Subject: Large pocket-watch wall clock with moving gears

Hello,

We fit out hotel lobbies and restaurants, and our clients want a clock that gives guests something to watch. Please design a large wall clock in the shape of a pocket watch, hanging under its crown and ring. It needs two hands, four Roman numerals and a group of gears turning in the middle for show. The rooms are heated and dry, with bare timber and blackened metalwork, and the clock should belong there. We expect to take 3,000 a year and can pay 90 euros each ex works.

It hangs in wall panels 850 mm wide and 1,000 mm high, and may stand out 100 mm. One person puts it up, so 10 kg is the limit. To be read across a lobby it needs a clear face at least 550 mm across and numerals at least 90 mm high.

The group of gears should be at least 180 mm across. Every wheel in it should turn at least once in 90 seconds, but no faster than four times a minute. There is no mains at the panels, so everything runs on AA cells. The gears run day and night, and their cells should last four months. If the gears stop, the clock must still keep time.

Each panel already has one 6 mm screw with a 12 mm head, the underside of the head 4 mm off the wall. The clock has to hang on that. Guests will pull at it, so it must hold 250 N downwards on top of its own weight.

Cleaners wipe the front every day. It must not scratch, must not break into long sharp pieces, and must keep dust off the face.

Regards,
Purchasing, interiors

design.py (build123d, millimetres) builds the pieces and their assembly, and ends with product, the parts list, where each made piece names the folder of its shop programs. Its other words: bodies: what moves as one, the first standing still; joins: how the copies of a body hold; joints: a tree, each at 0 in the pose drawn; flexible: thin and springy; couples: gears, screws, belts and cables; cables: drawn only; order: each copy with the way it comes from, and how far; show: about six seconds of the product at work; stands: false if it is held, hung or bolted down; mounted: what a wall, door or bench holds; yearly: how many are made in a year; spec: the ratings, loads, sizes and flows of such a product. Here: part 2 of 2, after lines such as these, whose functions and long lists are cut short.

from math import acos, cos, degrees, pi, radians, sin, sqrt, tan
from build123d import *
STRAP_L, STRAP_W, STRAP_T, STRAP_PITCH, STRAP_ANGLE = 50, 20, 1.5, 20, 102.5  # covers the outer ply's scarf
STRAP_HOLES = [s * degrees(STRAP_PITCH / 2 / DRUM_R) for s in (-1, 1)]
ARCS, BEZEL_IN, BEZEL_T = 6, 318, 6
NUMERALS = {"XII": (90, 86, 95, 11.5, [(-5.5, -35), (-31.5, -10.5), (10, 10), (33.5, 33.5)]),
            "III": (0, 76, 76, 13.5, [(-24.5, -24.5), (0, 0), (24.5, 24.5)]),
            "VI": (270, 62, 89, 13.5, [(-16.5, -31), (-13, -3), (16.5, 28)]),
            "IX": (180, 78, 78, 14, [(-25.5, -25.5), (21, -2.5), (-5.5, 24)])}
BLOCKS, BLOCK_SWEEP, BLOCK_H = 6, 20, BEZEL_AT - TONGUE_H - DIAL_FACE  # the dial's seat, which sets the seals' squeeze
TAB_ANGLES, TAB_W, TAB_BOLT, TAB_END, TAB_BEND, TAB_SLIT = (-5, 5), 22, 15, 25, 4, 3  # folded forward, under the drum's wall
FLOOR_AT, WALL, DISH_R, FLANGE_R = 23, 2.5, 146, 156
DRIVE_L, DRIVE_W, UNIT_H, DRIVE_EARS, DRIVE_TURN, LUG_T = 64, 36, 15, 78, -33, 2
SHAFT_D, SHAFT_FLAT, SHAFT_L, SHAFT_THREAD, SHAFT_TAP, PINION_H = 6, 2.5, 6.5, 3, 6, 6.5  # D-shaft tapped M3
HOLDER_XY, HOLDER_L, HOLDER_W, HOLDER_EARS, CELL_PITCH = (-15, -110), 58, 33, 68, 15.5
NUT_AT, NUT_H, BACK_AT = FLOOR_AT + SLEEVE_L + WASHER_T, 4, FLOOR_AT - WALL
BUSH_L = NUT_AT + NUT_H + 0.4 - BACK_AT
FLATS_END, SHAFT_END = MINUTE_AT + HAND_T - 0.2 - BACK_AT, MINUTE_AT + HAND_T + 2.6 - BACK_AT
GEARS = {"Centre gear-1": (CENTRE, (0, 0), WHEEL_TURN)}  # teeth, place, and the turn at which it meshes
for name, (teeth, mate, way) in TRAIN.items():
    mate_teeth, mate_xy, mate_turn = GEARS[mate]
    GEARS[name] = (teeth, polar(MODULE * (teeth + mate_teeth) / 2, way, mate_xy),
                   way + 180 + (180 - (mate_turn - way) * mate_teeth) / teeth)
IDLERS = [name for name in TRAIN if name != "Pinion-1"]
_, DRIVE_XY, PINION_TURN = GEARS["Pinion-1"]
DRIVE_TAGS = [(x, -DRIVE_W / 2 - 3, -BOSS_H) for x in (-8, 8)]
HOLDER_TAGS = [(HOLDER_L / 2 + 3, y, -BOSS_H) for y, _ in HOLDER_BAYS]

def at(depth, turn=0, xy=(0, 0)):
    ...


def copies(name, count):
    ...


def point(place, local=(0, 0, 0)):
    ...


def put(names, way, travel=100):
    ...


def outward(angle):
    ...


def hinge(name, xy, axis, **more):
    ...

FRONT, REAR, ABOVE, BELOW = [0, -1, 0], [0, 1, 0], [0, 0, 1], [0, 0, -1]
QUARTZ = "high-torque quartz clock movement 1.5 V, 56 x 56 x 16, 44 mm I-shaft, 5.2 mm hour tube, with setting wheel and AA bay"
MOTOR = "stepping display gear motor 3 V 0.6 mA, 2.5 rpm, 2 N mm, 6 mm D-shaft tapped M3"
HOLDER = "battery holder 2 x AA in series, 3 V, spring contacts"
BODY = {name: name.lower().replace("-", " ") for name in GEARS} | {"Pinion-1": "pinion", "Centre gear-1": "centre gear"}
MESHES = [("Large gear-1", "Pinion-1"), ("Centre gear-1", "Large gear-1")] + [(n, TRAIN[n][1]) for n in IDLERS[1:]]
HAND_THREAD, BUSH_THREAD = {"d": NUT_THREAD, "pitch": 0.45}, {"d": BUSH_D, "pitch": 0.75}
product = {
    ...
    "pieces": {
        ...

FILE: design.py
        "Movement nut": {"bought": "brass panel nut M8 x 0.75 for clock movements", "material": "brass", "finish": "brass", "threads": [
            {"male": False, **BUSH_THREAD, "from": [0, 0, 0], "to": [0, 0, NUT_H]}]},
        "Cell": {"bought": "CELL AA"},
        "Movement": {"bought": QUARTZ, "material": "ABS", "finish": "black plastic", "grams": 32, "threads": [
            {"male": True, **BUSH_THREAD, "from": [0, 0, WALL], "to": [0, 0, BUSH_L]}]},

        "Hour tube": {"bought": QUARTZ, "material": "acetal (POM)", "finish": "white plastic", "grams": 1},
        "Movement spring": {"bought": QUARTZ, "material": "spring steel", "finish": "nickel", "flexible": True},
        "Minute shaft": {"bought": QUARTZ, "material": "brass", "finish": "brass", "grams": 4, "threads": [
            {"male": True, **HAND_THREAD, "from": [0, 0, FLATS_END], "to": [0, 0, SHAFT_END]}]},
        "Hand nut": {"bought": "brass cap nut M2.5 for clock hands", "material": "brass", "finish": "brass", "threads": [
            {"male": False, **HAND_THREAD, "from": [0, 0, 0], "to": [0, 0, 3.4]}]},
        "Gear motor": {"bought": MOTOR, "material": "ABS", "finish": "black plastic", "grams": 28},
        "Motor shaft": {"bought": MOTOR, "material": "steel", "finish": "steel", "grams": 4, "threads": [
            {"male": False, "d": SHAFT_THREAD, "pitch": 0.5, "from": [0, 0, WALL + SHAFT_L], "to": [0, 0, WALL + SHAFT_L - SHAFT_TAP]}]},
        "Cell holder": {"bought": HOLDER, "material": "PP", "finish": "black plastic", "grams": 10},
        "Holder spring": {"bought": HOLDER, "material": "spring steel", "finish": "nickel", "flexible": True},
    },
    "bodies": {
        "case": ["Drum-1"],
        "minute": ["Minute shaft-1", "Minute hand-1", "Balance weight-1", "Hand nut-1"],
        "hour": ["Hour tube-1", "Hour collet-1", "Hour hand-1", "Hour weight-1"],
        **{BODY[n]: [n] for n in IDLERS},
        BODY["Pinion-1"]: ["Pinion-1", "Motor shaft-1", "Pinion screw-1"],
        BODY["Centre gear-1"]: ["Centre gear-1", "Open wheel-1"],
    },
    "joins": [
        # the frame is TIG welded in a jig, then powder coated
        # each hoop's butt weld and the crown's four corner welds close one piece on itself and aren't listed
        *[[t, h, "weld"] for t in copies("Tie", 4) for h in copies("Hoop", 2)],
        *[[p, f"Tie-{i // 2 + 1}", "weld"] for i, p in enumerate(copies("Post", 4))],
        *[["Saddle-1", other, "weld"] for other in ("Hoop-1", "Hoop-2", "Crown-1")],
        ["Stem-1", "Crown-1", "weld"], ["Stem-1", "Saddle-1", "weld"], ["Top ring-1", "Stem-1", "weld"],
        *[[c, "Drum-1", "glue"] for c in copies("Bezel arc", ARCS) + copies("Dial block", BLOCKS) + copies("Wall pad", 2)],
        ["Setting block-1", "Bezel arc-4", "glue"], ["Setting block-2", "Bezel arc-5", "glue"],
        # the liner is one ply, glued into the dial's groove; its scarf isn't drawn
        *[[c, "Dial-1", "glue"] for c in ["Liner-1"] + [f"Numeral {n}-1" for n in NUMERALS]],
        *[["Glazing tape-1", c, "glue"] for c in ["Glass-1"] + copies("Bezel arc", ARCS)], ["Liner seal-1", "Liner-1", "glue"],
        *[[c, "Drum-1", "press"] for c in copies("Tee nut", 2)],  # their prongs aren't drawn
        # the studs are nails, driven into pilot holes of 0.7 times their shank
        *[[c, f"Bezel arc-{((i + 1) // 3 - 1) % ARCS + 1}", "press"] for i, c in enumerate(copies("Stud", 3 * ARCS))],
        *[[c, "Gear plate-1", "press"] for c in copies("Gear pin", 6)],  # the tails are knurled, but drawn plain
        ["Open wheel-1", "Centre gear-1", "glue"],
        ["Hour collet-1", "Hour hand-1", "crimp"], ["Hour collet-1", "Hour tube-1", "clamp"],
        ["Balance weight-1", "Minute hand-1", "glue"], ["Hour weight-1", "Hour hand-1", "glue"],
        # the contact springs come riveted into their units
        ["Movement spring-1", "Movement-1", "crimp"], *[[c, "Cell holder-1", "crimp"] for c in copies("Holder spring", 2)],
        ["Cell-1", "Movement-1", "snap"], ["Cell-2", "Cell holder-1", "snap"], ["Cell-3", "Cell holder-1", "snap"],
    ],
    "joints": [
        # the movement's own train and setting clutch hold the hands; they aren't drawn
        hinge("minute", (0, 0), REAR, holds_by=["Minute shaft-1", "Movement-1"]),
        hinge("hour", (0, 0), REAR, holds_by=["Hour tube-1", "Movement-1"]),
        *[hinge(BODY[n], xy, FRONT) for n, (_, xy, _) in GEARS.items()],  # pins and sleeve take an oil that is safe on ABS
    ],
    "couples": [
        # the hour tube is driven through the movement's motion work, whose wheels aren't drawn
        {"follows": "hour", "drive": "minute", "ratio": 1 / 12, "between": ["Hour tube-1", "Minute shaft-1"]},
        *[{"follows": BODY[a], "drive": BODY[b], "ratio": -GEARS[b][0] / GEARS[a][0], "between": [a, b]} for a, b in MESHES],
    ],
    "cables": [{"d": 1.2, "finish": colour, "through": [  # soldered to the tags of holder and motor
        ["case", point(at(BACK_AT, 0, HOLDER_XY), start), [1, 0, 0]],
        ["case", point(at(BACK_AT, DRIVE_TURN, DRIVE_XY), end), outward(DRIVE_TURN + 90)]]}
        for colour, start, end in zip(("red plastic", "black plastic"), HOLDER_TAGS, DRIVE_TAGS)],

    "order": [
        {"put": ["Hoop-1"]}, put(copies("Tie", 4), FRONT), put("Hoop-2", FRONT),
        put(["Post-1", "Post-2"], BELOW), put(["Post-3", "Post-4"], ABOVE),
        {"group": "crown", "steps": [{"put": ["Saddle-1"]}, put("Crown-1", ABOVE), put("Stem-1", ABOVE), put("Top ring-1", FRONT)]},
        put("@crown", ABOVE),
        {"group": "drum", "steps": [
            {"put": ["Drum-1"]}, put("Seam strap-1", outward(STRAP_ANGLE)),
            *[put(c, outward(90 + a)) for c, a in zip(copies("Tee nut", 2), TAB_ANGLES)],
            *[put(c, outward(STRAP_ANGLE + a)) for c, a in zip(copies("Strap screw", 2), STRAP_HOLES)],
            *[put(c, FRONT) for c in copies("Bezel arc", ARCS)],
            put(copies("Dial block", BLOCKS), REAR),  # glued against the bezel, on a jig whose pins copy the dial's holes
            put(copies("Joint plate", ARCS), FRONT), put(copies("Stud", 3 * ARCS), FRONT), put(copies("Setting block", 2), REAR)]},
        put("@drum", FRONT), put(["Post washer-1", "Post washer-3"], FRONT), put(["Post washer-2", "Post washer-4"], REAR),
        put(["Post washer-5", "Post washer-6"], BELOW), put(["Post screw-1", "Post screw-2"], BELOW),
        put(["Post washer-7", "Post washer-8"], ABOVE), put(["Post screw-3", "Post screw-4"], ABOVE),
        {"group": "pane", "steps": [{"put": ["Glass-1"]}, put("Glazing tape-1", FRONT)]},
        put("@pane", REAR),
        {"group": "works", "steps": [
            {"put": ["Gear plate-1"]}, put(copies("Thrust washer", 6), FRONT), put(IDLERS[:3], FRONT), put(IDLERS[3:], FRONT),
            put(copies("Gear pin", 6), FRONT),
            put(["Gear motor-1", "Motor shaft-1"], REAR), put(copies("Motor screw", 2), REAR), put("Pinion-1", FRONT), put("Pinion screw-1", FRONT),
            put(["Cell holder-1", *copies("Holder spring", 2)], REAR), put(copies("Holder screw", 2), REAR),
            put(["Movement-1", "Movement spring-1", "Hour tube-1", "Minute shaft-1"], REAR), put("Sleeve-1", FRONT),
            put("Centre gear-1", FRONT), put("Open wheel-1", FRONT), put("Retaining washer-1", FRONT), put("Movement nut-1", FRONT),
            put("Dial-1", FRONT), put([f"Numeral {n}-1" for n in NUMERALS], FRONT), put(copies("Plate screw", 4), REAR),
            put("Liner-1", FRONT), put("Liner seal-1", FRONT),
            {"group": "hour hand", "steps": [{"put": ["Hour hand-1"]}, put("Hour collet-1", REAR), put("Hour weight-1", REAR)]},
            {"group": "minute hand", "steps": [{"put": ["Minute hand-1"]}, put("Balance weight-1", REAR)]},
            put("@hour hand", FRONT), put("@minute hand", FRONT), put("Hand nut-1", FRONT)]},
        put("@works", REAR), put(copies("Dial screw", BLOCKS), REAR), put("Hanger-1", REAR),         *[put(c, outward(270 + a)) for c, a in zip(copies("Hanger screw", 2), TAB_ANGLES)],
        put(copies("Wall pad", 2), REAR), put(copies("Cell", 3), REAR),
    ],
    "show": [{"move": {BODY["Pinion-1"]: 1080, "minute": 720}, "seconds": 6, "steady": True}],
    "stands": False,
    "mounted": ["Hanger-1"],  # it hangs on one wall screw; the two pads lean on the wall and take the tipping moment
    # 3 V is the gear motor's supply; the movement has its own cell of 1.5 V
    "spec": {"size": [760, 87, 896], "grams": 8300, "volts": 3, "use": "indoor, hung on a wall",
             "loads": [{"on": "Drum-1", "newtons": 300, "way": BELOW}]},
}
